**Background**

Science fairs, trade stands and teaching labs want a small humanoid robot that walks on a table top, carries a camera and copies a person's movements by remote control. Visitors stand at arm's length, so its structure is part of the show. We are a small precision-engineering firm with machine and sheet-metal shops, a toolroom and 3D printers. Castings, mouldings, pressings, finishing and circuit boards come from regular suppliers.

**Goals**

- 15 driven axes, running from 6 V.
- Walk on a flat table, stand on one foot, and step over a 5 mm mat edge.
- Raise each arm forward and sideways to at least 75°, and hold 20 g in each hand.
- Turn the camera at least 45° to each side.
- Walk for 10 minutes on a charge.
- A bystander's single touch stops all movement. It stays stopped until the operator restarts it, and the computer keeps running.

**Constraints**

- 100 robots a year; works cost at most 1,500 dollars each.
- Standing with arms down, it fits a display case 250 mm high, 150 mm wide and 120 mm deep, cables included.
- At most 900 g with battery.
- It travels by air post with the battery fitted and no lithium papers.
- It falls over on the table now and then and must walk on afterwards.
- Customers change any actuator with hand tools.
- Our software runs on a Raspberry Pi Zero W: 65 x 30 mm, four 2.75 mm holes on 58 x 23 mm, and a 2 x 20 header at 2.54 mm. Its USB and video sockets stay reachable; a USB plug is 10.6 x 8.5 mm.

## Design

**What standing on one foot asks**

I plan on 0.82 kg. The hard case is one foot on the table: the hip's roll axis then holds up the torso, head and arms (0.46 kg, 21.6 mm away) and the free leg (0.18 kg, about 45 mm away). That is (0.46 x 21.6 + 0.18 x 45) x 9.81 = 0.18 N m. At the brief's 900 g it would be about 0.195.

**Sharing out 15 axes**

One axis turns the head and three go to each arm, which leaves four for each leg. A leg of plain joints in series needs hip, knee and ankle pitch plus two rolls: five a leg, and 17 in all. So each leg gets two parallelograms, thigh and shin, with one servo each. Knee block and foot stay upright by themselves. The price is that the trunk can't lean fore and aft, and without a hip yaw the robot turns by slipping its feet.

The parallelogram also keeps the torque low. Wherever the mass centre lies, a 25 mm link at 60° needs at most 0.82 x 9.81 x 25 x sin 60° = 174 N mm, or 0.17 N m, on one leg.

**Which servo fits the case**

Micro servos with a 23 x 12 x 21 mm case suit these torques. Serial-bus servos report their load, but typical ones are about 20 mm wide. Two are stacked at each hip and ankle, so the robot would grow by about 4 x 8 = 32 mm, from 218 mm over its cable loop to the display case's full 250, and they cost more, fifteen times over. I take plain pulse-driven servos.

The legs get a coreless kind rated 0.20 N m (0.6 stalled), with an aluminium middle case. Neck and arms get one rated 0.12 N m. An arm held out needs about 0.076 x 9.81 x 50 + 0.02 x 9.81 x 82 = 53 N mm, or 0.05 N m.

**Making the parallelogram hold**

The front member is a pair of cranked links tied by a 6 mm crossbar. The rear member is a single follower, 22 mm behind the links and 7 mm nearer the knee. That offset lets both followers of a leg share one pivot line in the knee's tail. It also keeps the members apart in a squat: 22 cos 60° + 7 sin 60° = 17 mm, against 11 without it.

With the weight on the heel's edge, 43 mm behind the leg, the follower carries (8 N x 43 + 174) / 17 = 30 N.

Where no servo horn drives them, the links and roll yokes run on acetal bushes 8 mm across, each on the steel shoulder of its screw. The shoulder seats on metal, so tightening doesn't squeeze the plastic. The follower, which takes the 30 N, turns on a smaller bush 5 mm across. Each bore has 0.9 mm of straight length between its lead-ins, so pressure there is 30 / (5 x 0.9) = 6.7 MPa, about a tenth of acetal's yield strength of some 65 MPa.

**Two servos in one hip**

Roll and pitch servos lie crossed, flat side to flat side, in a screwed aluminium box. Cases vary, so the pocket is 24.5 mm for two cases of up to 12.2 mm. A laminated shim is peeled to suit, and two set screws clamp the pair through their metal cases. The rear plate has two seats for the roll servo, so one piece serves the right ankle and, turned over, the right hip. Plastic-cased servos in chest, arms and head are pressed by foam pads under screwed lids, because a set screw would dent them.

**Feet and sway**

Each sole is 71 x 47 mm, with 9.8 mm between the two. Ankle roll axes stand 13.4 mm from the middle and hip axes 21.6 mm, so for a 15° lean the hips turn 9.3° and both soles stay flat. The hips move over by 88.6 x sin 15° = 23 mm, while the standing sole begins 4.9 mm from the middle.

**Torso, head and battery**

The two shoulder servos lie across the chest, outputs outward, between walls and side plates 53.4 mm apart. Their backs leave 11.4 mm, through which a driver reaches the neck's centre screw from below.

A two-cell lithium pack is lighter, but it needs papers and a heavy 6 V regulator. Five AAA NiMH cells give 6 V directly. The pack, 52.8 mm wide and 10.8 thick, stands on a shelf in front of the chest under an elastic cord.

**Computer on the back**

Side by side, the 30 mm computer and a driver board 43 mm wide would need 73 mm across a torso of 57. I stack them 9.6 mm apart in a backpack 41 mm deep, with the sockets facing right through notches.

The driver board has 16 servo channels, a fuse for each group, a main switch and a low-voltage cut-off. A microswitch lever over the backpack's open top clears a latch that cuts servo power and pulses. Only the operator's command sets it again. The computer has its own 5 V supply and runs on.

**Metal without tooling**

Frame pieces are aluminium 6061-T6, which takes small threads and keeps bores in line. There are 26 kinds that are thick, stepped or pocketed. Dies at some 3,000 dollars each would come to 26 x 3,000 / 100 = 780 dollars a robot in the first year, half the cost aim. They are milled from bar instead. Fourteen flat kinds are laser cut from sheet, with their holes finished in a jig. Many are countersunk on both faces so that one plate serves left and right. Crossbars and acetal bushes are turned. The face plate has a stepped pocket for the camera, and the backpack frame has clips and thin walls, so both are printed in light grey resin.

**Leads**

Servo leads run in the open. Pitch leads leave at the front of each box through an open slot, so a servo goes in with its plug on. They climb behind the leg, where two ties gather them. The camera's flat cable arches over the head in a free loop and takes the neck's turn as a twist.

**Building and mending it**

1. Box the leg servos; join the boxes to the knees with followers and links; add uprights and feet.
2. Build the torso on its bottom plate, then the top plate and head.
3. Hang the legs, then the arms.
4. Fit the loaded backpack, battery and leads.

Everything that holds a servo is screwed.

**Check against the brief**

- 15 axes, 6 V: met.
- Height 250: met, 204 mm to the head and about 218 over the cable loop. Width 150: met, 135. Depth 120: met, about 100 with the charging socket.
- Mass 900 g: met, as the pieces add up to about 816 g, which leaves 84 g for the driver board's other components, not modelled yet; to be weighed.
- Walking on a flat table: to be tested.
- One foot: 0.18 to 0.19 N m against 0.20 rated. That leaves hardly any margin, so it is to be tested, heating above all.
- 5 mm step: from a bent stance the leg shortens by 25 x (2 cos 25° - cos 55° - cos 45°) = 13 mm. To be tested.
- Arms 75°: met, 90° forward and sideways. Camera 45°: met, 60°.
- 20 g in each hand: met on both feet, for things hung on the hands' fixed claws, which can't grip. On one foot with only the far arm held out, the hip would need 0.19 + 0.05 = 0.24 N m, so that pose is missed. The computer must raise the near arm equally far, a rule that the model lacks so far, which brings the hip to (0.50 x 21.6 + 0.18 x 45) x 9.81 = 0.19 N m, though that arm then stops copying the operator, and the buyer has still to be asked whether it may. The 0.19 is within a tenth of the rated 0.20, so heating is to be tested with both hands loaded.
- 10 minutes: with about 3 A for the servos and 0.6 A for computer and camera, 0.9 Ah / 3.6 A = 15 minutes; to be tested.
- Touch stop: provided on the driver board, but missed in some poses; to be tested. The joints have no brakes, so a robot stopped on one foot or in a squat may sink or topple. Before release the latch must instead freeze the pulses and leave the servos powered, so that each joint holds its pose. A stall must still cut their power, so that none burns out or keeps driving into a caught finger, and the squeeze on that finger must be measured and found harmless. How the board tells a stall has still to be worked out: it meters all servos together, and a stalled arm servo draws 0.8 A, while the leg servos in a squat on one foot draw about (0.19 + 0.17 + 0.17) / 0.6 x 1.05 = 0.9 A just to hold. The model still lacks this freezing latch and stall cut-off.
- Air post: met, no lithium.
- Falls: to be tested. Ribs take a fall on the back, but neck and shoulder pitch hang on the servos' own bearings. The blow that these get in a fall must be worked out before release; if it is more than they can bear, both joints need a second bearing.
- Actuator change: met with hand tools. We supply spares with their mounting ears already cut off, and with each leg servo a fresh shim, which the customer peels to suit with a caliper.
- Computer: met; it clicks in, with its sockets open to the side. The USB notches are 11 x 9.3 mm, for a plug of 10.6 x 8.5.
- Cost at 100 a year: not costed. Plain servos, sheet pieces, shared pieces and no dies serve it, but the costs of all made pieces, bought parts and assembly must be added up against the 1,500 dollars before release.

Other weak spots: bending the elbow of a hanging arm drives the hand into the hip, so the computer keeps the elbow straight until the arm is lifted 45° sideways, and the servo rail sags with the pack. Walking on a nearly empty pack, at 4.6 V, the leg servos stall at 0.6 x 4.6 / 6 = 0.46 N m.

design.py (build123d, millimetres) builds the pieces and their assembly, and ends with product, the parts list, where each made piece names the folder of its shop programs. Part 1 of 3:

FILE: design.py
"""Desktop biped with 15 micro servos and parallel-link legs. It faces +x; +y is its left."""
import math
from collections import defaultdict
from functools import cache
from itertools import accumulate
from types import SimpleNamespace

from build123d import *


# Screws: thread, clearance hole, countersink (JCIS 10-70 no. 0 heads). Those in metal are set with removable threadlocker
M16, M2, M25, M3, TAPPING = 1.6, 2, 2.5, 3, 2.2
PITCH = {M16: 0.35, M2: 0.4, M25: 0.45, M3: 0.5}
CLEAR = {M16: 1.8, M2: 2.2, M25: 2.7}
SINK = {M16: 2.6, M2: 3.2}
TAP_DEEP, SMALL_TAP_DEEP = 5.5, 4.2  # blind M2 and M1.6 holes
WAFER_HEAD, PAN_HEAD = (5.5, 0.8), {M2: (4, 1.6), TAPPING: (4.2, 1.8), M25: (5, 2.1)}  # pan heads to ISO 7045 and ISO 7049
SLIM_HEAD = (4, 0.6)
SET_SCREW_L = 3  # in the legs only: nipped at 0.04 N m, each presses a servo's aluminium middle case with 65 N
SHEET, THICK_SHEET, LEAD_IN, PLAY, RUNNING, PRESS = 1.5, 2, 0.3, 0.1, 0.04, 0.04
LOOSE, PRINTED_CLEAR = 0.15, 2.4  # play a side at laser-cut and printed faces; M2 clearance hole in resin

# Servo: origin on the output axis in the top face of the case, output along +z. Its mounting ears are cut off
SERVO_L, SERVO_W, SERVO_H, SERVO_NOSE = 23, 12, 21, 6
SERVO_TAIL = SERVO_L - SERVO_NOSE
SERVO_ROOM = 0.2  # each pocket takes cases that are this much over size; a foam pad clamps the plastic ones, set screws those of the legs
PAD_T = 1  # firm foam tape 1.5 thick, squeezed by a third: 0.3 N a mm2
BOSS_D, BOSS_H, LUMP_D, LUMP_X = 11.6, 4, 5.5, -6.3
SERVO_SEAMS = (-4.5, -17.5)
LEAD_NOTCH, LEAD_ROOT = (3, 4.2, 3), (4.3, 0, -20)
SPLINE_D, SPLINE_ROOT, SPLINE_TEETH = 4.8, 4.4, 20
HORN_Z, HORN_T, HORN_L, HORN_W, HORN_END_W, HORN_PATTERN = 7.9, 2, 15, 11.2, 9.6, (10, 5)
HUB_HOLE, HUB_D, HUB_L = 7, 6.9, 3.5

# Free pivots, and the yoke that spans a servo
PIVOT_D, FLANGE_D, FLANGE_T, JOURNAL_L, HEAD_SEAT_D, END_PLAY = 8, 10, 0.8, 2, 5.7, 0.3
# Every bush sits on the steel shoulder of its screw, which seats on metal and takes the preload; a pilot centres the large ones
AXLE_D, SMALL_AXLE_D, AXLE_FIT, AXLE_PILOT, AXLE_THREAD = 4, 3, 0.02, 0.5, 2.5
BUSH_SEAT = FLANGE_T + JOURNAL_L - WAFER_HEAD[1]
IDLER_WALL = 3.5
IDLER_Z = -SERVO_H - SERVO_ROOM - IDLER_WALL
DRIVE_CHEEK_Z = HORN_Z - SHEET / 2
IDLER_CHEEK_Z = IDLER_Z - FLANGE_T - END_PLAY - SHEET / 2
YOKE_SPAN = DRIVE_CHEEK_Z - IDLER_CHEEK_Z - SHEET
YOKE_MID = (DRIVE_CHEEK_Z + IDLER_CHEEK_Z) / 2

# Skeleton
ANKLE_Z, LINK_L, KNEE_SPAN, LEG_Y, LEG_X = 17, 25, 14, 23, 6
# A laminated shim lies between the two servos of hip and ankle. It is peeled to 18.3 less the pitch case's width and half the roll case's,
# 0.6 for cases of 11.8 and nothing for 12.2, which puts the roll servo's output within 0.03 of its idler pivot
SHIM, SHIM_T, SHIM_AT = (19, 18), 1.5 * SERVO_ROOM, (-6.3, -12)
ROLL_DROP = SERVO_W + SHIM_T
KNEE_Z = ANKLE_Z + ROLL_DROP + LINK_L + KNEE_SPAN / 2
HIP_Z = 2 * KNEE_Z - ANKLE_Z
FOLLOWER_AT = (-22, KNEE_SPAN / 2)
SHOULDER_Z, SHOULDER_DROP, ARM_Y, UPPER_ARM, ARM_SWING = 167, 9, 49.5, 35, 2
FLOOR_Z, ROOF_Z = 122.5, 176
NECK_Z = ROOF_Z + HORN_Z - SHEET

# Hip and ankle carrier: in the frame of its pitch servo, x forward, y toward the knee
CARRIER_TOP, CARRIER_BOTTOM, CARRIER_ROUND = 7, -ROLL_DROP - 7.3, 11
CARRIER_REAR, CARRIER_REAR_T, CARRIER_REAR_W = -SERVO_TAIL - PLAY, 2.5, 26.3
CARRIER_FRONT = CARRIER_REAR - IDLER_Z
CARRIER_INSIDE = SERVO_NOSE + PLAY
TAB_T, FRONT_TAB, REAR_TAB = 2.2, (4.4, 5.5), (4.1, 13.4)
# Two set screws in a ledge press the roll servo on shim and pitch servo, and that against a lip at each of its ends; lips to ledge is 24.5
CLAMP_X, CLAMP_SCREWS_Z, CLAMP_RIM, LIP_L = (SERVO_NOSE - SERVO_TAIL) / 2, (-20, -12), 3, 3
CLAMP_Y = -ROLL_DROP - SERVO_W / 2
ROLL_SEATS = {"ankle": -TAB_T - PLAY - SERVO_TAIL, "hip": -TAB_T - PLAY - SERVO_NOSE}
ANKLE_Y, HIP_Y = LEG_Y - YOKE_MID + ROLL_SEATS["ankle"], LEG_Y + YOKE_MID - ROLL_SEATS["hip"]
FRONT_TAB_SCREW, REAR_TAB_SCREWS = (2, -16.3), [(-15.5, -9), (-15.5, -16.3)]
IDLER_SCREW_Y, IDLER_SCREW_Z = 4, IDLER_Z + IDLER_WALL / 2
LEAD_SLOT, LEAD_SLOT_Z, LEAD_THROAT = (5, 3.2), -19, 3
GUARD_W, GUARD_H, GUARD_T = 6.5, 12, 1
GUARD_SINK, GUARD_MARGIN, GUARD_SEAT_R = 0.5, 0.5, 1.5  # in its rebate the guard lies 0.3 under the thrust flange beside it, and 0.6 from the yoke
CARRIER_SIDE = [(-19, -18.3, 2), (-10.8, -18.3, 2), (-8.7, -14.7, 3), (-3.7, -14.7, 3), (-1.6, -18.3, 2), (CARRIER_FRONT, -18.3, 2), (CARRIER_FRONT, 7.4, 7),
                (-4.5, 7.4, 6), (-8.5, 6.2, 3), (-26.5, 14.2, 4.4), (-26.5, 2.8, 4.4), (-19, 2.8, 1.5)]

# Leg links: origin on the driven axis in the leg's middle plane, z outward
KNEE_W, KNEE_R, KNEE_TAIL_R, KNEE_NECK_X = 16, 5, 4.7, -11
KNEE_SLOT, KNEE_SEAT = (2.8, 5.8), (4.5, 1.2)
LINK_IN, LINK_OUT, LINK_STEP = KNEE_W / 2 + FLANGE_T + PLAY, YOKE_SPAN / 2, (11.5, 14)
LINK_TOP = [(9.5, 27.2, 1), (8, 28.6, 1), (-5.3, 31.6, 5.2), (-5.3, 21.3, 5.2), (3.5, 18.1, 2)]
DRIVE_FOOT = [(3.5, 5.6, 2), (-7.5, 5.6, 3), (-7.5, -5.6, 3), (9.5, -5.6, 3)]
IDLER_FOOT = [(3.5, 5.6, 2), (-5.6, 5.6, 5.5), (-5.6, -5.6, 5.5), (9.5, -5.6, 3)]
CROSSBAR_AT, CROSSBAR_D, CROSSBAR_TAP = (6.3, 19.5), 6, 7
FOLLOWER_W, FOLLOWER_EYE, FOLLOWER_HOLE, FOLLOWER_STEP, WASHER_T = 6, 8.6, 5, (10.5, 13.5), 0.5
KNEE_SLOT_END = FOLLOWER_AT[0] + FOLLOWER_EYE / 2 + PLAY  # it stops the follower's eye in line with the screw hole
CAP_D, CAP_T, CAP_SEAT, WASHER_D, WASHER_BORE = 9.5, 1.3, 0.4, 8, 4.3
CAP_NECK = SHEET + PLAY
SLEEVE_D, SLEEVE_L, SLEEVE_FLANGE = 8, KNEE_SLOT[1] - KNEE_SLOT[0] - PLAY, 1.3
SLEEVE_BORE = 3.05  # reamed over size: pressed into the follower, it closes by the whole interference and then runs free on the knee screw
SLEEVE_Z = KNEE_SLOT[0] + PLAY / 2
FOLLOWER_IN, FOLLOWER_OUT = SLEEVE_Z + SLEEVE_FLANGE, -YOKE_MID + THICK_SHEET + WASHER_T
STEP_SCREWS = {"Pivot screw": (M25, AXLE_THREAD, AXLE_D, AXLE_PILOT + BUSH_SEAT, AXLE_FIT),  # thread, its length, shoulder, its length, its undersize
               "Follower screw": (M2, THICK_SHEET, SMALL_AXLE_D, WASHER_T + CAP_NECK + CAP_T - CAP_SEAT, AXLE_FIT),
               "Knee screw": (M2, AXLE_THREAD, SMALL_AXLE_D, KNEE_W / 2 - KNEE_SEAT[1] - KNEE_SLOT[0], RUNNING)}

# Right foot: origin on the floor under the roll axis
HEEL, TOE, FOOT_IN, FOOT_OUT, FOOT_T, TOE_R, FOOT_EDGE_R = -37, 34, 8.5, -38.5, 6, 9, 2
RECESS_X, RECESS_OUT, RECESS_R, SOLE_T = (-22.3, 19.5), -25.5, 3.2, 2
TREAD_PITCH, TREAD_DEEP = {45: 5, -45: 2.5}, 0.25
LEG_YOKE_X = LEG_X + CARRIER_REAR - YOKE_MID
UPRIGHT = [(-17.5, -15, 0), (1.5, -15, 0), (1.5, -5.8, 2.5), (7.5, -5.2, 1.5), (7.5, 5.8, 2), (-6.7, 6.3, 3), (-17.5, -6.5, 2)]
UPRIGHT_FLANGE, UPRIGHT_SCREWS, UPRIGHT_SCREW_Z = (4.6, 3.5), (-2.5, -13.5), 2.6

# Hip yoke: origin on the roll axis, x inward
SHIELD = [(10.7, 15.7, 1.5), (-4, 15.7, 3), (-15.5, 11.7, 1), (-15.5, 8, 1), (-7.3, -5.3, 1.5), (8, -6.5, 1.5)]
SHIELD_SCREWS = [(0.5, 13.5), (6.5, 13.5)]
HIP_BASE_W, HIP_BASE_H, HIP_BASE_SCREWS = 10, 6, 18
HIP_BASE_SLOT = (13, 7)  # for lightness
HIP_BASE_Y = HIP_Y - (SHIELD_SCREWS[0][0] + SHIELD_SCREWS[1][0]) / 2

# Torso
TORSO_IN, WALL_T, POST_W, TORSO_REAR = 26.7, 4, 3.7, -25
WALL_X, REAR_WALL_X = SERVO_W / 2, -SERVO_W / 2 - SERVO_ROOM  # the inner faces
WALL_SCREWS_X, POST_Y, WALL_SCREWS_Z = (REAR_WALL_X - WALL_T / 2, WALL_X + WALL_T / 2), TORSO_IN - POST_W / 2, (133, 157)
TORSO_SIDE = [(TORSO_REAR, FLOOR_Z, 1), (16, FLOOR_Z, 1), (29, 136, 1), (29, 157, 1), (19.5, ROOF_Z, 1), (TORSO_REAR, ROOF_Z, 1)]
SPARE_TAP_AT = (-22, 156)
WALL_Z, WALL_OPENING, WALL_R = (135.5, 166), 40, 2.2
SERVO_RIB, SERVO_LEDGE, REAR_WALL_RELIEF = 1.5, 2, 10
# Through a window in the rear wall, foam 6 thick and squeezed by 30% presses each shoulder servo against the front wall with 33 N
SHOULDER_PAD, SHOULDER_PAD_T, SHOULDER_PAD_AT, PAD_WINDOW = (11, 10), SERVO_ROOM + WALL_T, (13.3, 157.5), (12.5, 11.5)
SHOULDER_LID, SHOULDER_LID_SCREWS = (51, 15.5), (45, 9.5)
TOP_X, TOP_PAD, TOP_PAD_AT = (-12, WALL_X + WALL_T), (11, 8, 1), (-3, 18.5)
PIP, PIP_PITCH = (1.6, 0.4), 4
BOTTOM_X, BOTTOM_WINDOW = (-17.5, 16), (20, 22)  # a driver reaches the neck's centre screw through the window
BATTERY, BATTERY_Z, CELLS, WRAP_DIP = (10.8, 52.8, 46.5), 130, 5, 0.3  # five AAA cells side by side, with tabs and wrap
SHELF_DEEP, SHELF_RIM, SHELF_SLOPE, SHELF_SCREW = BATTERY[0] + 0.4, (1.4, 3), 6.5, (14, 127)
SHELF_SLOT, SHELF_SLOT_X = (4.6, 39), 3.5  # for lightness
SIDE_SCREWS = [SHELF_SCREW, *[(x, z) for x in WALL_SCREWS_X for z in WALL_SCREWS_Z]]
CORD_D, CORD_AT, CORD_HOLE, CORD_SPREAD, KNOT_D, KNOT_Y, KNOT_TAIL = 1.2, (18.5, 150.5), 1.5, 3, 3, -7, 5

# Arm
BASE_W, BASE_T, BASE_POST, BASE_SCREWS, BASE_HOLES = 18, 3.5, 5.5, 11, (16, 12)
BASE_Y = TORSO_IN + HORN_Z - SHEET + BASE_T / 2
SHOULDER_IN = ARM_Y - BASE_Y + BASE_T / 2
SHOULDER_CHEEK = [(SHOULDER_IN, 18, 0.5), (6.7, 18, 1), (-5, 8, 1), (-5.7, 0, 6), (-4.4, -7.5, 1.5), (4.4, -7.5, 1.5), (5.6, 0, 3.5), (SHOULDER_IN, 0, 0.5)]
SHOULDER_SCREWS = [(ARM_Y - BASE_Y, SHOULDER_DROP + s * BASE_SCREWS / 2) for s in (-1, 1)]
HOLDER_L, HOLDER_REAR_T = 43, 3
ARM_PAD = (40, 10)  # 60 N on each servo
LID_Y = -SERVO_W / 2 - PAD_T
LID_SCREWS = [(s * x, z) for s in (-1, 1) for x, z in ((8, IDLER_SCREW_Z), (5, HOLDER_REAR_T / 2))]
WRIST_DROP = 16
FOREARM_CHEEK = [(0, -WRIST_DROP, 0.5), (0.5, -5.8, 3), (7.6, -5, 1.5), (7.6, 5, 2), (0, 6.3, 12), (-7, 5.6, 1.5), (-BASE_W, -6.5, 1), (-BASE_W, -WRIST_DROP, 0.5)]
FOREARM_SCREWS = [(-BASE_W / 2 + s * BASE_SCREWS / 2, BASE_T / 2 - WRIST_DROP) for s in (-1, 1)]
HAND, HAND_BORE = (19, 11.5, 15), (5.2, 6)
CLAW_T, CLAW_R, CLAW_W, CLAW_CENTRE, CLAW_SWEEP, CLAW_TIP_R = 3, 15.7, 5.5, (5, -22), 142, 2
CLAW_SCREWS = [(-3.9, -9.3), (3.9, -9.3)]  # the claw is tapped, and they draw it against the hand block's outer jaw

# Head: origin on the neck axis at half its height
HEAD_W, HEAD_FRONT, HEAD_ROOF, HEAD_BAY_R = 55.6, 8, 1, 3.2
HEAD_H = HEAD_ROOF + SERVO_H + PAD_T
HEAD_Z = NECK_Z + SERVO_H + HEAD_ROOF - HEAD_H / 2
CHEEK_T, CHEEK_REAR, CHEEK_REAR_H, CHEEK_R, CHEEK_HOLE = 3.5, -14, 14.5, 1, 6
NECK_W, NECK_REAR, NECK_SLIT, ROOF_OPENING = 19, -18.6, 9, (-12, 5.5)
RELIEF_D, RELIEF_IN = 3.5, 1.15  # corner reliefs of the servo pocket
NECK_PLATE_W, NECK_PLATE_T = 20, 1
NECK_SCREWS = [(x, s * 7.8) for x in (-12.5, 2) for s in (-1, 1)]
NECK_PAD, NECK_PAD_X = (7, 10), -13.2  # it holds the servo against the roof with 21 N, and the whole robot weighs 8
FACE = [(-29, -5, 1), (-19.5, -11, 1), (23, -11, 1), (28.5, -7.5, 1), (28.5, 7, 1), (26.5, 8.3, 1), (21.5, 8.3, 0.5), (21.5, 3.5, 1.5), (18, 3.5, 1.5),
        (18, 10.5, 0.5), (-6.5, 10.5, 0), (-7, 9.8, 0), (-9.5, 9.8, 0), (-10, 10.5, 0), (-19.5, 10.5, 1), (-29, 5, 1)]
FACE_T, FACE_SCREWS = 6, [(-25.8, -3.8), (25.8, 5.5)]
NOSE_Y, NOSE_STEPS = -16.5, [(20, 8), (17, 10.5), (12, 15.5)]
FACE_STUD, FACE_PAD, FACE_PAD_AT, FACE_PIP = (6.5, 8.5), (10, 4.5, 10), (20.5, -3), (3, 9.8)
CAMERA_BOARD, CAMERA_BODY, CAMERA_LENS, APERTURE, RIBBON_GROOVE = (12, 2.6), (9, 8), (8, 14), 4, (6.5, 1)

# Backpack
PACK_X, PACK_Z, PACK_T = (-60, -19), (122, ROOF_Z), 2.5
PACK_SCREWS = [(-22, 173.3), (-22, 138.5)]
PACK_NOTCH_X, PACK_BAR_Z, PACK_STEP_Z = -50.7, 164.5, 132
PACK_SHOULDER = 12  # a rib in each wall bears on the torso side's rear edge, so that a fall on the back doesn't load the screws
USB_NOTCH = 11
PI, PI_HOLES, PI_HOLE_D, PI_X, PI_Y, PI_Z = (30, 65, 1.4), (23, 58), 2.75, -52.3, -6.8, 144  # Raspberry Pi Zero
PI_PARTS = [(-12.2, 21.5, 5.6, 7.6, 2.7), (-12.2, 8.9, 5.6, 7.6, 2.7), (-11.8, -20.1, 7.6, 11.2, 3.2),  # two micro USB, mini HDMI
            (0, 30.5, 17, 4, 1.2), (-1.5, -6.5, 12, 12, 1.2), (1.9, -25.5, 12, 11.5, 1.4), (1.9, -29.5, 11, 7, 1), (-1, 12, 3.5, 7, 0.8), (-2.5, 22, 3, 3, 1.4),
            (-2.5, 25.8, 2.8, 3, 1.2), (-6.5, 21, 2.8, 3, 1.2), (-6.5, 17.5, 3.2, 2, 1), (5, 0.8, 2, 3, 0.8), (7.4, 0.8, 1.8, 3, 0.8), (7.4, -4.5, 1.2, 3, 0.8),
            (-4.5, -15.5, 3.2, 2.5, 0.8)]
PI_SPARE_PINS = (6.4, 22.86)
# The computer has no screws. Two pegs place it, and it clicks under a tapered hook at each long edge: 18 N bend one aside, at 1.1% strain
HOOK_W, HOOK_L, HOOK_T, HOOK_BARB, HOOK_NOSE, HOOK_ROOM = 11.5, 5.9, (1.6, 0.8), 0.4, 1.5, 0.8
HOOKS_Z = {-1: 134, 1: PACK_BAR_Z}  # lower edges of the right one and the left one
BAR_FRONT, RIBBON_SLOT, RIBBON_SLOTS_X = -45.7, (0.8, 12.5), (-47.3, -50.4)  # the camera's cable is laced down and up through the bar
PIN_PITCH, PIN_D, PIN_HOLE, HEADER_T, SOCKET_H, PIN_L, PIN_TAIL = 2.54, 0.64, 1, 2.5, 7.1, 6, 2.5  # standard 2.54 headers
GPIO_Y = PI_Y + PI_HOLES[0] / 2
GPIO_PINS = (-6.2, 8.8)  # the ends of the computer's long header pins, from its plain side
BOARD, BOARD_Y, BOARD_Z, BOARD_R = (33, 73, 1.6), 5.5, 137, 1.5
WING = (-26.5, -15)  # the corner of the board's wider part, behind the computer
BOARD_OUTLINE = [(BOARD[0] / 2, -BOARD[1] / 2), (BOARD[0] / 2, BOARD[1] / 2), (WING[0], BOARD[1] / 2), WING, (-BOARD[0] / 2, WING[1]), (-BOARD[0] / 2, -BOARD[1] / 2)]
BOARD_X = PI_X + HEADER_T + SOCKET_H
GPIO_AT = (GPIO_Y - BOARD_Y, PI_Z - BOARD_Z)
SPINE_AT, GUIDE_H, GUIDE_LIP = -23.2, 8, 1.5
BOARD_SCREWS = [(SPINE_AT, 29.8), (SPINE_AT, -11.5), (13, 33)]
SPARE_HOLE_AT, POST_D, POST_PILOT, PILOT_DEEP = (13, -33), 6, 1.9, 6
HEADERS_AT = [(9, 19.5 - 13.5 * k) for k in range(4)]
PLUG = (7.8, 2.4, 14)  # JR servo plug
# JST B2P-VH and VHR-2N, with y from the pins toward the latch. As turned on the board, pin 1 (plus, red) is the upper one
POWER_AT, POWER_TURN, POWER_PITCH, POWER_PIN, POWER_HOLE = (-19.2, 21.5), -90, 3.96, 1.4, 1.7
POWER_W, POWER_Y, POWER_BASE_H, POWER_PINS, POWER_PLUG_H = 7.86, (-4.8, 2), 3.2, (-3.7, 10.9), 13.3
POWER_RAMP, POWER_LATCH = (5.46, 3.7, 9.4), (5.7, 3, 9, 11)  # width, y, height; y, foot, and the bridge from and to
CHARGE_AT, CHARGE_PITCH, CHARGE_HEADER, CHARGE_PLUG, CHARGE_FLOOR = (5.6, 32), 2.5, (7.4, 5.8, 7), (5.7, 4.1, 7.8), 2  # JST XH
CHARGE_OFFSET = -0.5  # of its body from its pins
SWITCH_AT, SWITCH_PEGS, PEG_HOLE, CONTACT_GRIP = (-11.3, -34.3), 3, 0.9, 0.03
STOP_AT, STOP_PITCH, STOP_HOLE = (-9.8, 28.5), 5.08, 1.1  # XKB DM1-16UC-1 microswitch; its 16 mm lever lies over the backpack's open top and trips at a touch
SENSOR_HEADER_AT = (1.6, -34.4)
BULK_AT, BULK_PITCH, BULK_HOLE = (-2, -23.5), 2.5, 0.8  # the servo rail's capacitor

# Leads
WIRE_D, POWER_WIRE_D, CHARGE_WIRE_D, RIBBON_T, CHARGE_SOCKET = 1.1, 1.8, 1.4, 0.3, (4.5, 6, 14)
TIE_BORE, TIE_CORD, TIE_PITCH, TIE_TURNS, TIE_LANES = 6.4, 1.8, 2, 3, (-2.4, -0.8, 0.8, 2.4)
KNEE_TIE, HIP_TIE, ARM_TIE = (-33, 9, 59), (-31, 14, 90), (-24, 36.5, 128)
TAG, CHARGE_SOCKET_AT = (14, 1.5, 10), (-64, 36.5, 130)
TAGS = {"neck": ((-39, -15, 181), (-0.1, -0.4, -1), (0.7, -0.7, 0.21)),  # place, the lead's heading, the way the flag points
        "right shoulder roll": ((-44, -25, 153), (0, 0, 1), (1, 0, 0)), "right elbow": ((-39, -26, 138), (0, 0, 1), (1, 0, 0)),
        "left shoulder roll": ((-48.5, 26, 135), (0, 0, 1), (-1, -0.3, 0))}


def rounded(corners):
    """A polygon from (x, y, corner radius)."""
    with BuildSketch(mode=Mode.PRIVATE) as sketch:
        area = sum(a[0] * b[1] - b[0] * a[1] for a, b in zip(corners, corners[1:] + corners[:1]))
        Polygon(*[c[:2] for c in corners[::1 if area > 0 else -1]], align=None)
        for x, y, radius in corners:
            if radius:
                fillet(sketch.vertices().sort_by_distance((x, y, 0))[0], radius)
    return sketch.sketch


def keyhole(turn=0, play=LOOSE):
    """The window that keys a servo by its gear boss."""
    with BuildSketch(mode=Mode.PRIVATE) as sketch:
        Circle(BOSS_D / 2 + play)
        SlotCenterPoint((0.5 * LUMP_X, 0), (LUMP_X, 0), LUMP_D + 2 * play)
    return sketch.sketch.rotate(Axis.Z, turn)


def block(x, y, z, mode=Mode.ADD):
    """A box between two values on each axis."""
    with Locations((sum(x) / 2, sum(y) / 2, sum(z) / 2)):
        Box(abs(x[1] - x[0]), abs(y[1] - y[0]), abs(z[1] - z[0]), mode=mode)


def facing(point, way):
    """A place on a face that looks along way."""
    return Location(Plane(point, z_dir=way))


def holes(places, d, depth, sink=None):
    with Locations(*places):
        if sink:
            CounterSinkHole(d / 2, sink / 2, depth, 90)
        else:
            Hole(d / 2, depth)


def both_faces(points, low, high):
    return [facing((x, y, z), (0, 0, way)) for x, y in points for z, way in ((high, 1), (low, -1))]


def screw_holes(points, thread, t):
    """Plates are countersunk on both faces, so that one plate serves left and right."""
    holes(both_faces(points, -t / 2, t / 2), CLEAR[thread], t, SINK[thread])


def bore(point, d, low, high):
    """A reamed hole with a lead-in at each end."""
    holes(both_faces([point], low, high), d, high - low, d + 2 * LEAD_IN)


def pivot_holes(places, depth):
    """The thread of a pivot screw, under the pilot for its shoulder."""
    with Locations(*places):
        CounterBoreHole(M25 / 2, AXLE_D / 2, AXLE_PILOT, depth)


def horn_points(turn=0):
    a, b = HORN_PATTERN[::-1] if turn else HORN_PATTERN
    return [(i * a / 2, j * b / 2) for i in (-1, 1) for j in (-1, 1)]


def horn_seat(low, high, turn=0, sunk=(-1, 1)):
    bore((0, 0), HUB_HOLE, low, high)
    holes([facing((x, y, high if way > 0 else low), (0, 0, way)) for x, y in horn_points(turn) for way in sunk], CLEAR[M16], high - low, SINK[M16])


def cheek(corners, screws, driven, turn=0):
    """One cheek of a yoke: it carries the horn, or runs on the bush opposite."""
    with BuildPart() as part:
        extrude(rounded(corners), SHEET / 2, both=True)
        if driven:
            horn_seat(-SHEET / 2, SHEET / 2, turn)
        else:
            bore((0, 0), PIVOT_D, -SHEET / 2, SHEET / 2)
        screw_holes(screws, M2, SHEET)
    return part.part


def other_hand(piece, about=Plane.XY):
    with BuildPart() as part:
        add(piece)
        mirror(about=about, mode=Mode.REPLACE)
    return part.part


def turned(profile):
    """A piece of revolution about z from (radius, z)."""
    with BuildPart() as part:
        with BuildSketch(Plane.XZ):
            Polygon(*profile, align=None)
        revolve(axis=Axis.Z)
    return part.part


# Torso

@cache
def make_torso_side():
    """Origin on the shoulder axis; the nose in front is the battery's cheek."""
    with BuildPart() as part:
        extrude(rounded([(x, z - SHOULDER_Z, r) for x, z, r in TORSO_SIDE]), THICK_SHEET / 2, both=True)
        extrude(keyhole(90), THICK_SHEET, both=True, mode=Mode.SUBTRACT)
        screw_holes([(x, z - SHOULDER_Z) for x, z in SIDE_SCREWS], M2, THICK_SHEET)
        holes([(x, z - SHOULDER_Z, THICK_SHEET / 2) for x, z in (*PACK_SCREWS, SPARE_TAP_AT)], M2, THICK_SHEET)
        for s in (-1, 1):
            bore((CORD_AT[0], CORD_AT[1] + s * CORD_SPREAD / 2 - SHOULDER_Z), CORD_HOLE, -THICK_SHEET / 2, THICK_SHEET / 2)
    return part.part


@cache
def make_torso_wall():
    """The battery's back wall. Origin at shoulder height on the face that the servos lie against."""
    foot, top = FLOOR_Z + SHEET - SHOULDER_Z, ROOF_Z - SHEET - SHOULDER_Z
    low, high = (z - SHOULDER_Z for z in WALL_Z)
    leg, post = WALL_OPENING / 2, TORSO_IN - POST_W
    half = [(leg, low, WALL_R), (leg, foot, 0), (TORSO_IN, foot, 0), (TORSO_IN, top, 0), (post, top, 0), (post, high, WALL_R)]
    ledge, rib = -SERVO_TAIL - PLAY, TORSO_IN - SERVO_H - SERVO_ROOM
    with BuildPart() as part:
        extrude(rounded(half + [(-x, y, r) for x, y, r in half[::-1]]), WALL_T)
        block((-rib, rib), (ledge + 3 * SERVO_LEDGE, high), (-SERVO_RIB, 0))
        block((-post, post), (ledge - SERVO_LEDGE, ledge), (-SERVO_RIB, 0))
        for s in (-1, 1):
            holes([facing((s * TORSO_IN, z - SHOULDER_Z, WALL_T / 2), (s, 0, 0)) for z in WALL_SCREWS_Z], M2, TAP_DEEP + 0.5)
            holes([facing((s * POST_Y, y, WALL_T / 2), (0, way, 0)) for y, way in ((foot, -1), (top, 1))], M2, TAP_DEEP)
    return part.part


def shoulder_pad_points():
    return [(s * SHOULDER_PAD_AT[0], SHOULDER_PAD_AT[1] - SHOULDER_Z) for s in (-1, 1)]


def shoulder_lid_points():
    return [(i * SHOULDER_LID_SCREWS[0] / 2, SHOULDER_PAD_AT[1] - SHOULDER_Z + j * SHOULDER_LID_SCREWS[1] / 2) for i in (-1, 1) for j in (-1, 1)]


@cache
def make_rear_wall():
    """It has a window for each shoulder servo's pad"""
    with BuildPart() as part:
        add(make_torso_wall())
        with BuildSketch():
            with Locations((0, WALL_Z[0] - SHOULDER_Z)):
                RectangleRounded(WALL_OPENING, 2 * REAR_WALL_RELIEF, WALL_R)
            with Locations(*shoulder_pad_points()):
                RectangleRounded(*PAD_WINDOW, WALL_R)
        extrude(amount=WALL_T, mode=Mode.SUBTRACT)
        holes([(x, y, WALL_T) for x, y in shoulder_lid_points()], M2, WALL_T)
    return part.part


@cache
def make_shoulder_lid():
    """Screwed flat on the rear wall, it squeezes both pads. Origin at shoulder height"""
    with BuildPart() as part:
        with BuildSketch():
            with Locations((0, SHOULDER_PAD_AT[1] - SHOULDER_Z)):
                RectangleRounded(*SHOULDER_LID, 2)
        extrude(amount=SHEET)
        holes([(x, y, SHEET) for x, y in shoulder_lid_points()], CLEAR[M2], SHEET, SINK[M2])
    return part.part


@cache
def make_battery_shelf():
    """A trough for the pack's foot. Origin on the bottom plate, at the front wall."""
    seat, (rim_t, rim_h) = BATTERY_Z - FLOOR_Z - SHEET, SHELF_RIM
    front = SHELF_DEEP + rim_t
    x, z = SHELF_SCREW[0] - WALL_X - WALL_T, SHELF_SCREW[1] - FLOOR_Z - SHEET
    with BuildPart() as part:
        block((0, front), (-TORSO_IN, TORSO_IN), (0, seat + rim_h))
        chamfer(part.edges().filter_by(Axis.Y).group_by(Axis.Z)[0].sort_by(Axis.X)[-1], SHELF_SLOPE)
        block((0, SHELF_DEEP), (-TORSO_IN, TORSO_IN), (seat, seat + rim_h), Mode.SUBTRACT)
        with BuildSketch():
            with Locations((SHELF_SLOT_X, 0)):
                SlotOverall(*SHELF_SLOT[::-1], rotation=90)
        extrude(amount=seat, mode=Mode.SUBTRACT)
        holes([facing((x, s * TORSO_IN, z), (0, s, 0)) for s in (-1, 1)], M2, TAP_DEEP + 0.5)
    return part.part


def post_points():
    return [(x, s * POST_Y) for x in WALL_SCREWS_X for s in (-1, 1)]


@cache
def make_top_plate():
    """Origin on the neck axis in its underside."""
    with BuildPart() as part:
        block(TOP_X, (-TORSO_IN, TORSO_IN), (0, SHEET))
        with BuildSketch(Plane.XY.offset(SHEET)):
            with Locations(*[(TOP_PAD_AT[0], s * TOP_PAD_AT[1]) for s in (-1, 1)]):
                RectangleRounded(*TOP_PAD[:2], 1)
        extrude(amount=TOP_PAD[2])
        with BuildSketch(Plane.XY.offset(SHEET + TOP_PAD[2])):
            with Locations(*[(TOP_PAD_AT[0], s * TOP_PAD_AT[1]) for s in (-1, 1)]), GridLocations(0, PIP_PITCH, 1, 2):
                Circle(PIP[0] / 2)
        extrude(amount=PIP[1])
        horn_seat(0, SHEET, sunk=(1,))
        holes([(x, y, SHEET) for x, y in post_points()], CLEAR[M2], SHEET, SINK[M2])
    return part.part


def hip_base_points():
    return [(LEG_YOKE_X + i * HIP_BASE_SCREWS / 2, j * HIP_BASE_Y) for i in (-1, 1) for j in (-1, 1)]


@cache
def make_bottom_plate():
    with BuildPart() as part:
        with BuildSketch():
            with Locations((sum(BOTTOM_X) / 2, 0)):
                RectangleRounded(BOTTOM_X[1] - BOTTOM_X[0], 2 * TORSO_IN, 1)
                RectangleRounded(*BOTTOM_WINDOW, 3, mode=Mode.SUBTRACT)
        extrude(amount=SHEET)
        holes([facing((x, y, 0), (0, 0, -1)) for x, y in post_points()], CLEAR[M2], SHEET, SINK[M2])
        holes([(x, y, SHEET) for x, y in hip_base_points()], CLEAR[M2], SHEET, SINK[M2])
    return part.part


@cache
def make_hip_base():
    """Origin in the middle of its top face."""
    (a, rise), (b, _) = SHIELD_SCREWS
    with BuildPart() as part:
        block((-YOKE_SPAN / 2, YOKE_SPAN / 2), (-HIP_BASE_W / 2, HIP_BASE_W / 2), (-HIP_BASE_H, 0))
        with BuildSketch():
            SlotOverall(*HIP_BASE_SLOT)
        extrude(amount=-HIP_BASE_H, mode=Mode.SUBTRACT)
        holes([(s * HIP_BASE_SCREWS / 2, 0, 0) for s in (-1, 1)], M2, HIP_BASE_H)
        holes([facing((i * YOKE_SPAN / 2, j * (b - a) / 2, HIP_Z + rise - FLOOR_Z), (i, 0, 0)) for i in (-1, 1) for j in (-1, 1)], M2, TAP_DEEP)
    return part.part


@cache
def make_front_shield():
    return cheek(SHIELD, SHIELD_SCREWS, driven=False)


@cache
def make_rear_shield():
    return cheek(SHIELD, SHIELD_SCREWS, driven=True)


# Head

@cache
def make_head():
    """The neck servo goes in from below, and the neck plate shuts it in."""
    front, tail, side = SERVO_NOSE + PLAY, -SERVO_TAIL - PLAY, SERVO_W / 2 + PLAY
    inner, top = HEAD_W / 2 - CHEEK_T, HEAD_H / 2
    half = [(HEAD_FRONT, HEAD_W / 2, 0), (CHEEK_REAR, HEAD_W / 2, 0), (CHEEK_REAR, inner, 0), (front, inner, HEAD_BAY_R), (front, NECK_W / 2, HEAD_BAY_R), (NECK_REAR, NECK_W / 2, 0)]
    with BuildPart() as part:
        extrude(rounded(half + [(x, -y, r) for x, y, r in half[::-1]]), top, both=True)
        for s in (-1, 1):
            with BuildSketch(Plane.XZ.offset(s * (inner - HEAD_BAY_R))):
                for way in (-1, 1):
                    Polygon(*[(HEAD_FRONT, way * top), (CHEEK_REAR, way * top), (CHEEK_REAR, way * CHEEK_REAR_H / 2)][::way], align=None)
            extrude(amount=s * (CHEEK_T + HEAD_BAY_R), mode=Mode.SUBTRACT)
        fillet([e for e in part.edges().filter_by(Axis.Y) if abs(e.center().X - CHEEK_REAR) < PLAY], CHEEK_R)
        with BuildSketch(Plane.XY.offset(-top)):
            with Locations(((front + tail) / 2, 0)):
                RectangleRounded(front - tail, 2 * side, 2.5)
                with GridLocations(front - tail - 2 * RELIEF_IN, 2 * (side - RELIEF_IN), 2, 2):
                    Circle(RELIEF_D / 2)
        extrude(amount=HEAD_H - HEAD_ROOF, mode=Mode.SUBTRACT)
        block((NECK_REAR, tail + 1), (-NECK_SLIT / 2, NECK_SLIT / 2), (-top, top - HEAD_ROOF), Mode.SUBTRACT)
        with BuildSketch(Plane.XY.offset(top)):
            with Locations(((ROOF_OPENING[1] + NECK_REAR - NECK_SLIT) / 2, 0)):
                RectangleRounded(ROOF_OPENING[1] - NECK_REAR + NECK_SLIT, NECK_SLIT, HEAD_BAY_R)
        extrude(amount=-HEAD_ROOF, mode=Mode.SUBTRACT)
        for s in (-1, 1):
            holes([facing((0, s * HEAD_W / 2, 0), (0, s, 0))], CHEEK_HOLE, CHEEK_T + 1, CHEEK_HOLE + 2 * LEAD_IN)
        holes([facing((x, y, -top), (0, 0, -1)) for x, y in NECK_SCREWS], M16, SMALL_TAP_DEEP)
        holes([facing((HEAD_FRONT, y, z), (1, 0, 0)) for y, z in FACE_SCREWS], M2, TAP_DEEP + 0.5)
    return part.part


@cache
def make_neck_plate():
    """The head's floor. Origin on the neck axis in the face that lies on the head."""
    with BuildPart() as part:
        with BuildSketch():
            with Locations(((HEAD_FRONT + NECK_REAR) / 2, 0)):
                RectangleRounded(HEAD_FRONT - NECK_REAR, NECK_PLATE_W, 1)
            add(keyhole(), mode=Mode.SUBTRACT)
        extrude(amount=NECK_PLATE_T)
        holes([(x, y, NECK_PLATE_T) for x, y in NECK_SCREWS], CLEAR[M16], NECK_PLATE_T, SINK[M16])
    return part.part


@cache
def make_face_plate():
    """Origin on its back."""
    groove = RIBBON_GROOVE[0] / 2
    with BuildPart() as part:
        extrude(rounded(FACE), FACE_T)
        with BuildSketch():
            with Locations((NOSE_Y, FACE_PIP[1])):
                Circle(FACE_PIP[0] / 2)
        extrude(amount=FACE_T)
        for y, (d, h) in [(0, FACE_STUD)] + [(NOSE_Y, step) for step in NOSE_STEPS]:
            with BuildSketch():
                with Locations((y, 0)):
                    Circle(d / 2)
            extrude(amount=h)
        chamfer(part.edges().sort_by(Axis.Z)[-1], 0.5)
        with BuildSketch():
            with Locations(FACE_PAD_AT):
                RectangleRounded(*FACE_PAD[:2], 1.5)
        extrude(amount=FACE_PAD[2])
        for size, depth in (CAMERA_BOARD, (CAMERA_BODY[0], CAMERA_BODY[1] + LEAD_IN)):
            half = size / 2 + 0.2
            block((NOSE_Y - half, NOSE_Y + half), (-half, half), (0, depth), Mode.SUBTRACT)
        block((NOSE_Y, groove), (-groove, groove), (0, RIBBON_GROOVE[1]), Mode.SUBTRACT)
        block((-groove, groove), (0, HEAD_H), (0, RIBBON_GROOVE[1]), Mode.SUBTRACT)
        holes([facing((NOSE_Y, 0, 0), (0, 0, -1))], CAMERA_LENS[0] + 0.4, CAMERA_LENS[1] + LEAD_IN)
        holes([(NOSE_Y, 0, NOSE_STEPS[-1][1])], APERTURE, FACE_T)
        with Locations(*[(y, z, NOSE_STEPS[1][1]) for y, z in FACE_SCREWS]):
            CounterBoreHole(PRINTED_CLEAR / 2, SLIM_HEAD[0] / 2 + LOOSE, NOSE_STEPS[1][1] - FACE_T)
    return part.part


# Arm

@cache
def make_yoke_base():
    """Base of the shoulder and forearm yokes. Origin in the middle of its flat face."""
    with BuildPart() as part:
        block((-YOKE_SPAN / 2, YOKE_SPAN / 2), (-BASE_W / 2, BASE_W / 2), (0, BASE_T))
        block((BASE_POST - YOKE_SPAN / 2, YOKE_SPAN / 2 - BASE_POST), (-BASE_W / 2, BASE_W / 2), (SHEET, BASE_T), Mode.SUBTRACT)
        horn_seat(0, SHEET)
        with Locations((0, 0, SHEET)), GridLocations(*BASE_HOLES, 2, 2):
            Hole(CLEAR[M2] / 2, SHEET)
        holes([facing((i * YOKE_SPAN / 2, j * BASE_SCREWS / 2, BASE_T / 2), (i, 0, 0)) for i in (-1, 1) for j in (-1, 1)], M2, BASE_POST - 0.7)
    return part.part


@cache
def make_front_shoulder_cheek():
    return cheek(SHOULDER_CHEEK, SHOULDER_SCREWS, driven=False)


@cache
def make_rear_shoulder_cheek():
    return cheek(SHOULDER_CHEEK, SHOULDER_SCREWS, driven=True, turn=90)


@cache
def make_arm_holder():
    """A channel for two servos end to end; its back is the polished outer plate. x along the arm, z along the outputs."""
    length, side = (-HOLDER_L / 2, HOLDER_L / 2), SERVO_W / 2
    with BuildPart() as part:
        block(length, (side, side + SHEET), (IDLER_Z, HOLDER_REAR_T))
        chamfer(part.faces().sort_by(Axis.Y)[-1].edges(), LEAD_IN)
        block(length, (LID_Y, side), (IDLER_Z, IDLER_Z + IDLER_WALL))
        block(length, (LID_Y, side), (0, HOLDER_REAR_T))
        for s in (-1, 1):  # a saddle round each gear boss holds its servo lengthwise
            extrude(Pos(s * UPPER_ARM / 2, 0) * keyhole(90 - 90 * s, PLAY), HOLDER_REAR_T, mode=Mode.SUBTRACT)
            block((s * (UPPER_ARM / 2 + LUMP_X - LUMP_D / 2 - PLAY), s * HOLDER_L), (LID_Y, 0), (0, HOLDER_REAR_T), Mode.SUBTRACT)
        pivot_holes([facing((s * UPPER_ARM / 2, 0, IDLER_Z), (0, 0, -1)) for s in (-1, 1)], IDLER_WALL)
        holes([facing((x, LID_Y, z), (0, -1, 0)) for x, z in LID_SCREWS], M16, SMALL_TAP_DEEP)
    return part.part


@cache
def make_arm_lid():
    with BuildPart() as part:
        with BuildSketch():
            with Locations((0, (IDLER_Z + HOLDER_REAR_T) / 2)):
                RectangleRounded(HOLDER_L, HOLDER_REAR_T - IDLER_Z, 1)
        extrude(amount=SHEET)
        holes([(x, y, SHEET) for x, y in LID_SCREWS], CLEAR[M16], SHEET, SINK[M16])
    return part.part


@cache
def make_front_forearm_cheek():
    return cheek(FOREARM_CHEEK, FOREARM_SCREWS, driven=False)


@cache
def make_rear_forearm_cheek():
    return cheek(FOREARM_CHEEK, FOREARM_SCREWS, driven=True)


@cache
def make_hand_block():
    """Origin in its top face, under the spigot that centres it in the yoke base."""
    length, width, height = HAND
    slot = (-CLAW_T / 2, CLAW_T / 2 + PLAY)
    with BuildPart() as part:
        block((-length / 2, length / 2), (-width / 2, width / 2), (-height, 0))
        fillet(part.edges().filter_by(Axis.Z), 0.5)
        with BuildSketch():
            Circle(HUB_D / 2)
        extrude(amount=SHEET)
        chamfer(part.edges().sort_by(Axis.Z)[-1], LEAD_IN)
        block((-length, length), slot, (-height, CLAW_CENTRE[1] + CLAW_R + PLAY), Mode.SUBTRACT)
        holes([(0, 0, SHEET)], *HAND_BORE)
        holes([(x, y, 0) for x, y in horn_points()], M16, SMALL_TAP_DEEP)
        holes([facing((x, -width / 2, z), (0, -1, 0)) for x, z in CLAW_SCREWS], CLEAR[M2], width, SINK[M2])
    return part.part


@cache
def make_claw():
    """Two fixed fingers. Origin at the top of the hand block."""
    x, y = CLAW_CENTRE
    with BuildPart() as part:
        with BuildSketch() as sketch:
            with BuildLine():
                outer = CenterArc(CLAW_CENTRE, CLAW_R, 90, -CLAW_SWEEP)
                inner = CenterArc(CLAW_CENTRE, CLAW_R - CLAW_W, 90, -CLAW_SWEEP)
                Line(outer @ 1, inner @ 1)
                Polyline(outer @ 0, (0, y + CLAW_R), (0, y + CLAW_R - CLAW_W), inner @ 0)
            make_face()
            fillet(sketch.vertices().sort_by(Axis.Y)[:2], CLAW_TIP_R)
            mirror(about=Plane.YZ)
        extrude(amount=CLAW_T / 2, both=True)
        holes([(x, z, CLAW_T / 2) for x, z in CLAW_SCREWS], M2, CLAW_T)
    return part.part


# Leg. Right-hand pieces serve the right ankle and, turned over, the right hip.

def carrier_outline(width):
    """Seen along x, as (y, z); the corner beside the pitch output is rounded."""
    return [(CARRIER_BOTTOM, -width, 1), (CARRIER_BOTTOM, 0, 0), (CARRIER_TOP, 0, CARRIER_ROUND), (CARRIER_TOP, IDLER_Z, 0.5)]


def lip(x):
    """The pitch servo is clamped against one of these at each end."""
    block(x, (SERVO_W / 2, CARRIER_TOP), (-SERVO_H, -CARRIER_ROUND))


@cache
def make_carrier_front_right():
    """It has a pivot hole for each seat of the roll servo. The pitch servo's lead is laid in through a throat, which the guard then shuts."""
    back, ledge_y = CARRIER_FRONT - IDLER_WALL, (CLAMP_Y - SERVO_ROOM - TAB_T, CLAMP_Y - SERVO_ROOM)
    ledge_z = (CLAMP_SCREWS_Z[0] - CLAMP_RIM, CLAMP_SCREWS_Z[1] + CLAMP_RIM)
    outline = [(ledge_y[0], IDLER_Z, 1), (ledge_y[0], ledge_z[1], 0), *carrier_outline(-IDLER_Z)[1:]]
    with BuildPart() as part:
        extrude(Plane.YZ.offset(back) * rounded(outline), IDLER_WALL)
        block((back, CARRIER_INSIDE), (-SERVO_W / 2 - SERVO_ROOM, CARRIER_TOP), (IDLER_Z, 0), Mode.SUBTRACT)
        block((back - FRONT_TAB[0], back), (CARRIER_BOTTOM, CARRIER_BOTTOM + FRONT_TAB[1]), (-TAB_T, 0))
        block((CLAMP_X - CLAMP_RIM, back), ledge_y, ledge_z)
        lip((CARRIER_INSIDE - LIP_L, CARRIER_INSIDE))
        with BuildSketch(Plane.YZ.offset(CARRIER_INSIDE)):
            with Locations((0, LEAD_SLOT_Z)):
                SlotOverall(*LEAD_SLOT)
                Rectangle(LEAD_THROAT, LEAD_SLOT_Z - IDLER_Z, align=(Align.CENTER, Align.MAX))
        extrude(amount=IDLER_WALL, mode=Mode.SUBTRACT)
        side, inner = -GUARD_H / 2 - GUARD_MARGIN, IDLER_Z + GUARD_W + GUARD_MARGIN
        rebate = rounded([(side, IDLER_Z, 0), (CARRIER_TOP, IDLER_Z, 0), (CARRIER_TOP, inner, 0), (side, inner, GUARD_SEAT_R)])
        extrude(Plane.YZ.offset(CARRIER_FRONT) * rebate, -GUARD_SINK, mode=Mode.SUBTRACT)
        pivot_holes([facing((CARRIER_FRONT, -ROLL_DROP, z), (1, 0, 0)) for z in ROLL_SEATS.values()], IDLER_WALL)
        holes([facing((CARRIER_FRONT, s * IDLER_SCREW_Y, IDLER_SCREW_Z), (1, 0, 0)) for s in (-1, 1)], CLEAR[M2], IDLER_WALL)
        holes([(*FRONT_TAB_SCREW, 0)], M2, TAB_T)
        holes([facing((CLAMP_X, ledge_y[0], z), (0, -1, 0)) for z in CLAMP_SCREWS_Z], M3, TAB_T)
    return part.part

@cache
def make_carrier_front_left():
    return other_hand(make_carrier_front_right())


@cache
def make_carrier_rear_right():
    """Its double window places the roll servo lengthwise in either seat; across, the shim sets it, and the boss stands clear."""
    back = CARRIER_REAR - CARRIER_REAR_T
    widening = [(-SERVO_W / 4, IDLER_Z, 3), (-SERVO_W / 2, -CARRIER_REAR_W, 2)]
    with BuildPart() as part:
        extrude(Plane.YZ.offset(back) * rounded(carrier_outline(CARRIER_REAR_W) + widening), CARRIER_REAR_T)
        with BuildSketch(Plane.YZ.offset(back)):
            with Locations(*[(-ROLL_DROP, z) for z in ROLL_SEATS.values()]):
                Circle(BOSS_D / 2 + LOOSE)
            with Locations((-ROLL_DROP, sum(ROLL_SEATS.values()) / 2)):
                Rectangle(LUMP_D + 2 * LOOSE, BOSS_D)
        extrude(amount=CARRIER_REAR_T, mode=Mode.SUBTRACT)
        block((CARRIER_REAR, CARRIER_REAR + REAR_TAB[0]), (CARRIER_BOTTOM, CARRIER_BOTTOM + REAR_TAB[1]), (-TAB_T, 0))
        lip((CARRIER_REAR, CARRIER_REAR + LIP_L))
        holes([facing((back, s * IDLER_SCREW_Y, IDLER_SCREW_Z), (-1, 0, 0)) for s in (-1, 1)], CLEAR[M2], CARRIER_REAR_T, SINK[M2])
        holes([(x, y, 0) for x, y in REAR_TAB_SCREWS], M2, TAB_T)
    return part.part


@cache
def make_carrier_rear_left():
    return other_hand(make_carrier_rear_right())


@cache
def make_carrier_side():
    """It keys the pitch servo, and its ear carries the follower."""
    with BuildPart() as part:
        extrude(rounded(CARRIER_SIDE), THICK_SHEET / 2, both=True)
        extrude(keyhole(), THICK_SHEET, both=True, mode=Mode.SUBTRACT)
        screw_holes([FRONT_TAB_SCREW, *REAR_TAB_SCREWS], M2, THICK_SHEET)
        holes([(*FOLLOWER_AT, THICK_SHEET / 2)], M2, THICK_SHEET)
    return part.part


@cache
def make_idler_bar():
    """It closes the carrier under the pitch servo. Origin on the pitch axis."""
    with BuildPart() as part:
        block((CARRIER_REAR, CARRIER_INSIDE), (SERVO_ROOM - SERVO_W / 2, SERVO_W / 2 - SERVO_ROOM), (-IDLER_WALL / 2, IDLER_WALL / 2))
        pivot_holes([facing((0, 0, -IDLER_WALL / 2), (0, 0, -1))], IDLER_WALL)
        holes([facing((x, s * IDLER_SCREW_Y, 0), (way, 0, 0)) for x, way in ((CARRIER_REAR, -1), (CARRIER_INSIDE, 1)) for s in (-1, 1)], M2, TAP_DEEP)
    return part.part


@cache
def make_lead_guard():
    """The pitch servo's lead leaves through its notch. Origin between its screws."""
    edge = IDLER_WALL / 2
    with BuildPart() as part:
        with BuildSketch():
            with Locations((GUARD_W / 2 - edge, 0)):
                RectangleRounded(GUARD_W, GUARD_H, 0.5)
            with Locations((LEAD_SLOT_Z - IDLER_SCREW_Z + LEAD_SLOT[1] / 2, 0)):
                RectangleRounded(2 * LEAD_SLOT[1], LEAD_SLOT[0], 1.5, mode=Mode.SUBTRACT)
        extrude(amount=GUARD_T)
        holes([(0, s * IDLER_SCREW_Y, GUARD_T) for s in (-1, 1)], CLEAR[M2], GUARD_T, SINK[M2])
    return part.part


def crank(outline, inner, outer, step):
    """A link that steps in from the carrier's width to the knee's."""
    extrude(Plane.XY.offset(inner) * outline, outer + SHEET - inner)
    across = (-LINK_L, LINK_L)
    block(across, (-LINK_L, step[0]), (inner, outer), Mode.SUBTRACT)
    block(across, (step[1], 2 * LINK_L), (inner + SHEET, outer + SHEET), Mode.SUBTRACT)


def link(driven):
    with BuildPart() as part:
        crank(rounded(LINK_TOP + (DRIVE_FOOT if driven else IDLER_FOOT)), LINK_IN, LINK_OUT, LINK_STEP)
        if driven:
            horn_seat(LINK_OUT, LINK_OUT + SHEET, sunk=(-1,))
        else:
            bore((0, 0), PIVOT_D, LINK_OUT, LINK_OUT + SHEET)
        bore((0, LINK_L), PIVOT_D, LINK_IN, LINK_IN + SHEET)
        holes([(*CROSSBAR_AT, LINK_IN + SHEET)], CLEAR[M25], SHEET)
    return part.part


@cache
def make_drive_link_right():
    return link(driven=True)


@cache
def make_drive_link_left():
    return other_hand(make_drive_link_right())


@cache
def make_idler_link_left():
    return link(driven=False)


@cache
def make_idler_link_right():
    return other_hand(make_idler_link_left())


@cache
def make_follower():
    """The rear member of a parallelogram, as long as the links."""
    with BuildSketch() as outline:
        SlotCenterPoint((0, LINK_L / 2), (0, 0), FOLLOWER_W)
        with Locations((0, 0), (0, LINK_L)):
            Circle(FOLLOWER_EYE / 2)
        fillet([v for v in outline.vertices() if abs(abs(v.X) - FOLLOWER_W / 2) < 0.01], 2.2)
    with BuildPart() as part:
        crank(outline.sketch, FOLLOWER_IN, FOLLOWER_OUT, FOLLOWER_STEP)
        bore((0, 0), FOLLOWER_HOLE, FOLLOWER_OUT, FOLLOWER_OUT + SHEET)
        bore((0, LINK_L), FOLLOWER_HOLE, FOLLOWER_IN, FOLLOWER_IN + SHEET)
    return part.part


@cache
def make_knee():
    """Origin between its front pivots; the tail has a slot for each follower."""
    tail = FOLLOWER_AT[0]
    half = [(KNEE_R, KNEE_SPAN / 2 + KNEE_R, KNEE_R), (-1.8, KNEE_SPAN / 2 + KNEE_R, KNEE_R - 0.1), (KNEE_NECK_X, KNEE_TAIL_R, 3.2), (tail - KNEE_TAIL_R, KNEE_TAIL_R, KNEE_TAIL_R - 0.1)]
    with BuildPart() as part:
        extrude(rounded(half + [(x, -y, r) for x, y, r in half[::-1]]), KNEE_W / 2, both=True)
        pivot_holes(both_faces([(0, s * KNEE_SPAN / 2) for s in (-1, 1)], -KNEE_W / 2, KNEE_W / 2), TAP_DEEP)
        holes(both_faces([(tail, 0)], -KNEE_W / 2, KNEE_W / 2), SMALL_AXLE_D + PLAY, KNEE_W / 2 - KNEE_SLOT[0])
        holes([(tail, 0, KNEE_W / 2)], M2, KNEE_W)
        holes(both_faces([(tail, 0)], -KNEE_W / 2, KNEE_W / 2), *KNEE_SEAT)
        for s in (-1, 1):
            block((tail - KNEE_R, KNEE_SLOT_END), (-KNEE_SPAN, KNEE_SPAN), [s * z for z in KNEE_SLOT], Mode.SUBTRACT)
    return part.part


@cache
def make_crossbar():
    with BuildPart() as part:
        Cylinder(CROSSBAR_D / 2, 2 * LINK_IN)
        chamfer(part.edges().filter_by(GeomType.CIRCLE), LEAD_IN)
        holes(both_faces([(0, 0)], -LINK_IN, LINK_IN), M25, CROSSBAR_TAP)
    return part.part


@cache
def make_pivot_bush():
    """Origin under the flange, which is the yoke's thrust washer."""
    r, top = (PIVOT_D - RUNNING) / 2, FLANGE_T + JOURNAL_L
    return turned([(AXLE_D / 2, 0), (FLANGE_D / 2, 0), (FLANGE_D / 2, FLANGE_T), (r, FLANGE_T), (r, top - LEAD_IN), (r - LEAD_IN, top),
                   (HEAD_SEAT_D / 2, top), (HEAD_SEAT_D / 2, BUSH_SEAT), (AXLE_D / 2, BUSH_SEAT)])


@cache
def make_follower_bush():
    """Origin at the journal's end. The washer is pressed on its spigot, and so the bush is captive in the follower's eye."""
    r, spigot, top = (FOLLOWER_HOLE - RUNNING) / 2, (WASHER_BORE + PRESS) / 2, CAP_NECK + CAP_T
    return turned([(SMALL_AXLE_D / 2, -WASHER_T), (spigot - PLAY, -WASHER_T), (spigot, PLAY - WASHER_T), (spigot, 0), (r - PLAY, 0), (r, PLAY), (r, CAP_NECK),
                   (CAP_D / 2, CAP_NECK), (CAP_D / 2, top), (HEAD_SEAT_D / 2, top), (HEAD_SEAT_D / 2, top - CAP_SEAT), (SMALL_AXLE_D / 2, top - CAP_SEAT)])


@cache
def make_knee_sleeve():
    """Pressed into the follower up to its flange; its chamfered ends lead into the knee's slot. Origin under the flange."""
    r, flange = (FOLLOWER_HOLE + PRESS) / 2, SLEEVE_D / 2
    return turned([(SLEEVE_BORE / 2, 0), (flange - LEAD_IN, 0), (flange, LEAD_IN), (flange, SLEEVE_FLANGE), (r, SLEEVE_FLANGE), (r, SLEEVE_L - LEAD_IN),
                   (r - LEAD_IN, SLEEVE_L), (SLEEVE_BORE / 2, SLEEVE_L)])


def upright(driven):
    """Origin on the roll axis in the inner face; x inward, the flange outward along z."""
    (left, sole, _), (right, *_) = UPRIGHT[:2]
    with BuildPart() as part:
        extrude(rounded(UPRIGHT), SHEET)
        block((left, right), (sole, sole + UPRIGHT_FLANGE[1]), (0, UPRIGHT_FLANGE[0]))
        if driven:
            horn_seat(0, SHEET, sunk=(-1,))
        else:
            bore((0, 0), PIVOT_D, 0, SHEET)
        holes([facing((x, sole, UPRIGHT_SCREW_Z), (0, -1, 0)) for x in UPRIGHT_SCREWS], M2, UPRIGHT_FLANGE[1])
    return part.part


@cache
def make_front_upright_right():
    return upright(driven=False)


@cache
def make_front_upright_left():
    return other_hand(make_front_upright_right())


@cache
def make_rear_upright_left():
    return upright(driven=True)


@cache
def make_rear_upright_right():
    return other_hand(make_rear_upright_left())


def sole_points():
    return [(LEG_YOKE_X + s * (YOKE_SPAN / 2 + UPRIGHT_SCREW_Z), y) for s in (-1, 1) for y in UPRIGHT_SCREWS]


def tread_lines():
    """The crossed grooves of the right foot: (angle, distance from the origin) of each."""
    corners = [(x, y) for x in (HEEL + 4, TOE - 6) for y in (FOOT_OUT + 2, FOOT_IN - 2)]
    lines = []
    for angle, pitch in TREAD_PITCH.items():
        across = [y * math.cos(math.radians(angle)) - x * math.sin(math.radians(angle)) for x, y in corners]
        lines += [(angle, k * pitch) for k in range(math.ceil(min(across) / pitch), math.floor(max(across) / pitch) + 1)]
    return lines


@cache
def make_foot_right():
    with BuildPart() as part:
        extrude(rounded([(HEEL, FOOT_OUT, 0), (TOE, FOOT_OUT, TOE_R), (TOE, FOOT_IN, TOE_R), (HEEL, FOOT_IN, 0)]), FOOT_T)
        fillet(part.faces().sort_by(Axis.Z)[-1].edges(), FOOT_EDGE_R)
        rear, front = RECESS_X
        recess = rounded([(rear, RECESS_OUT, RECESS_R), (front, RECESS_OUT, RECESS_R), (front, 2 * FOOT_IN, 0), (rear, 2 * FOOT_IN, 0)])
        extrude(Plane.XY.offset(SOLE_T) * recess, FOOT_T, mode=Mode.SUBTRACT)
        for turn in TREAD_PITCH:
            with BuildSketch(Plane.YZ.rotated((0, 0, turn))):
                with Locations(*[(across, FOOT_T - TREAD_DEEP) for angle, across in tread_lines() if angle == turn]):
                    Polygon((0, 0), (2 * TREAD_DEEP, 2 * TREAD_DEEP), (-2 * TREAD_DEEP, 2 * TREAD_DEEP), align=None)
            extrude(amount=TOE - HEEL, both=True, mode=Mode.SUBTRACT)
        holes([facing((x, y, 0), (0, 0, -1)) for x, y in sole_points()], CLEAR[M2], SOLE_T, SINK[M2])
    return part.part


@cache
def make_foot_left():
    return other_hand(make_foot_right(), Plane.XZ)
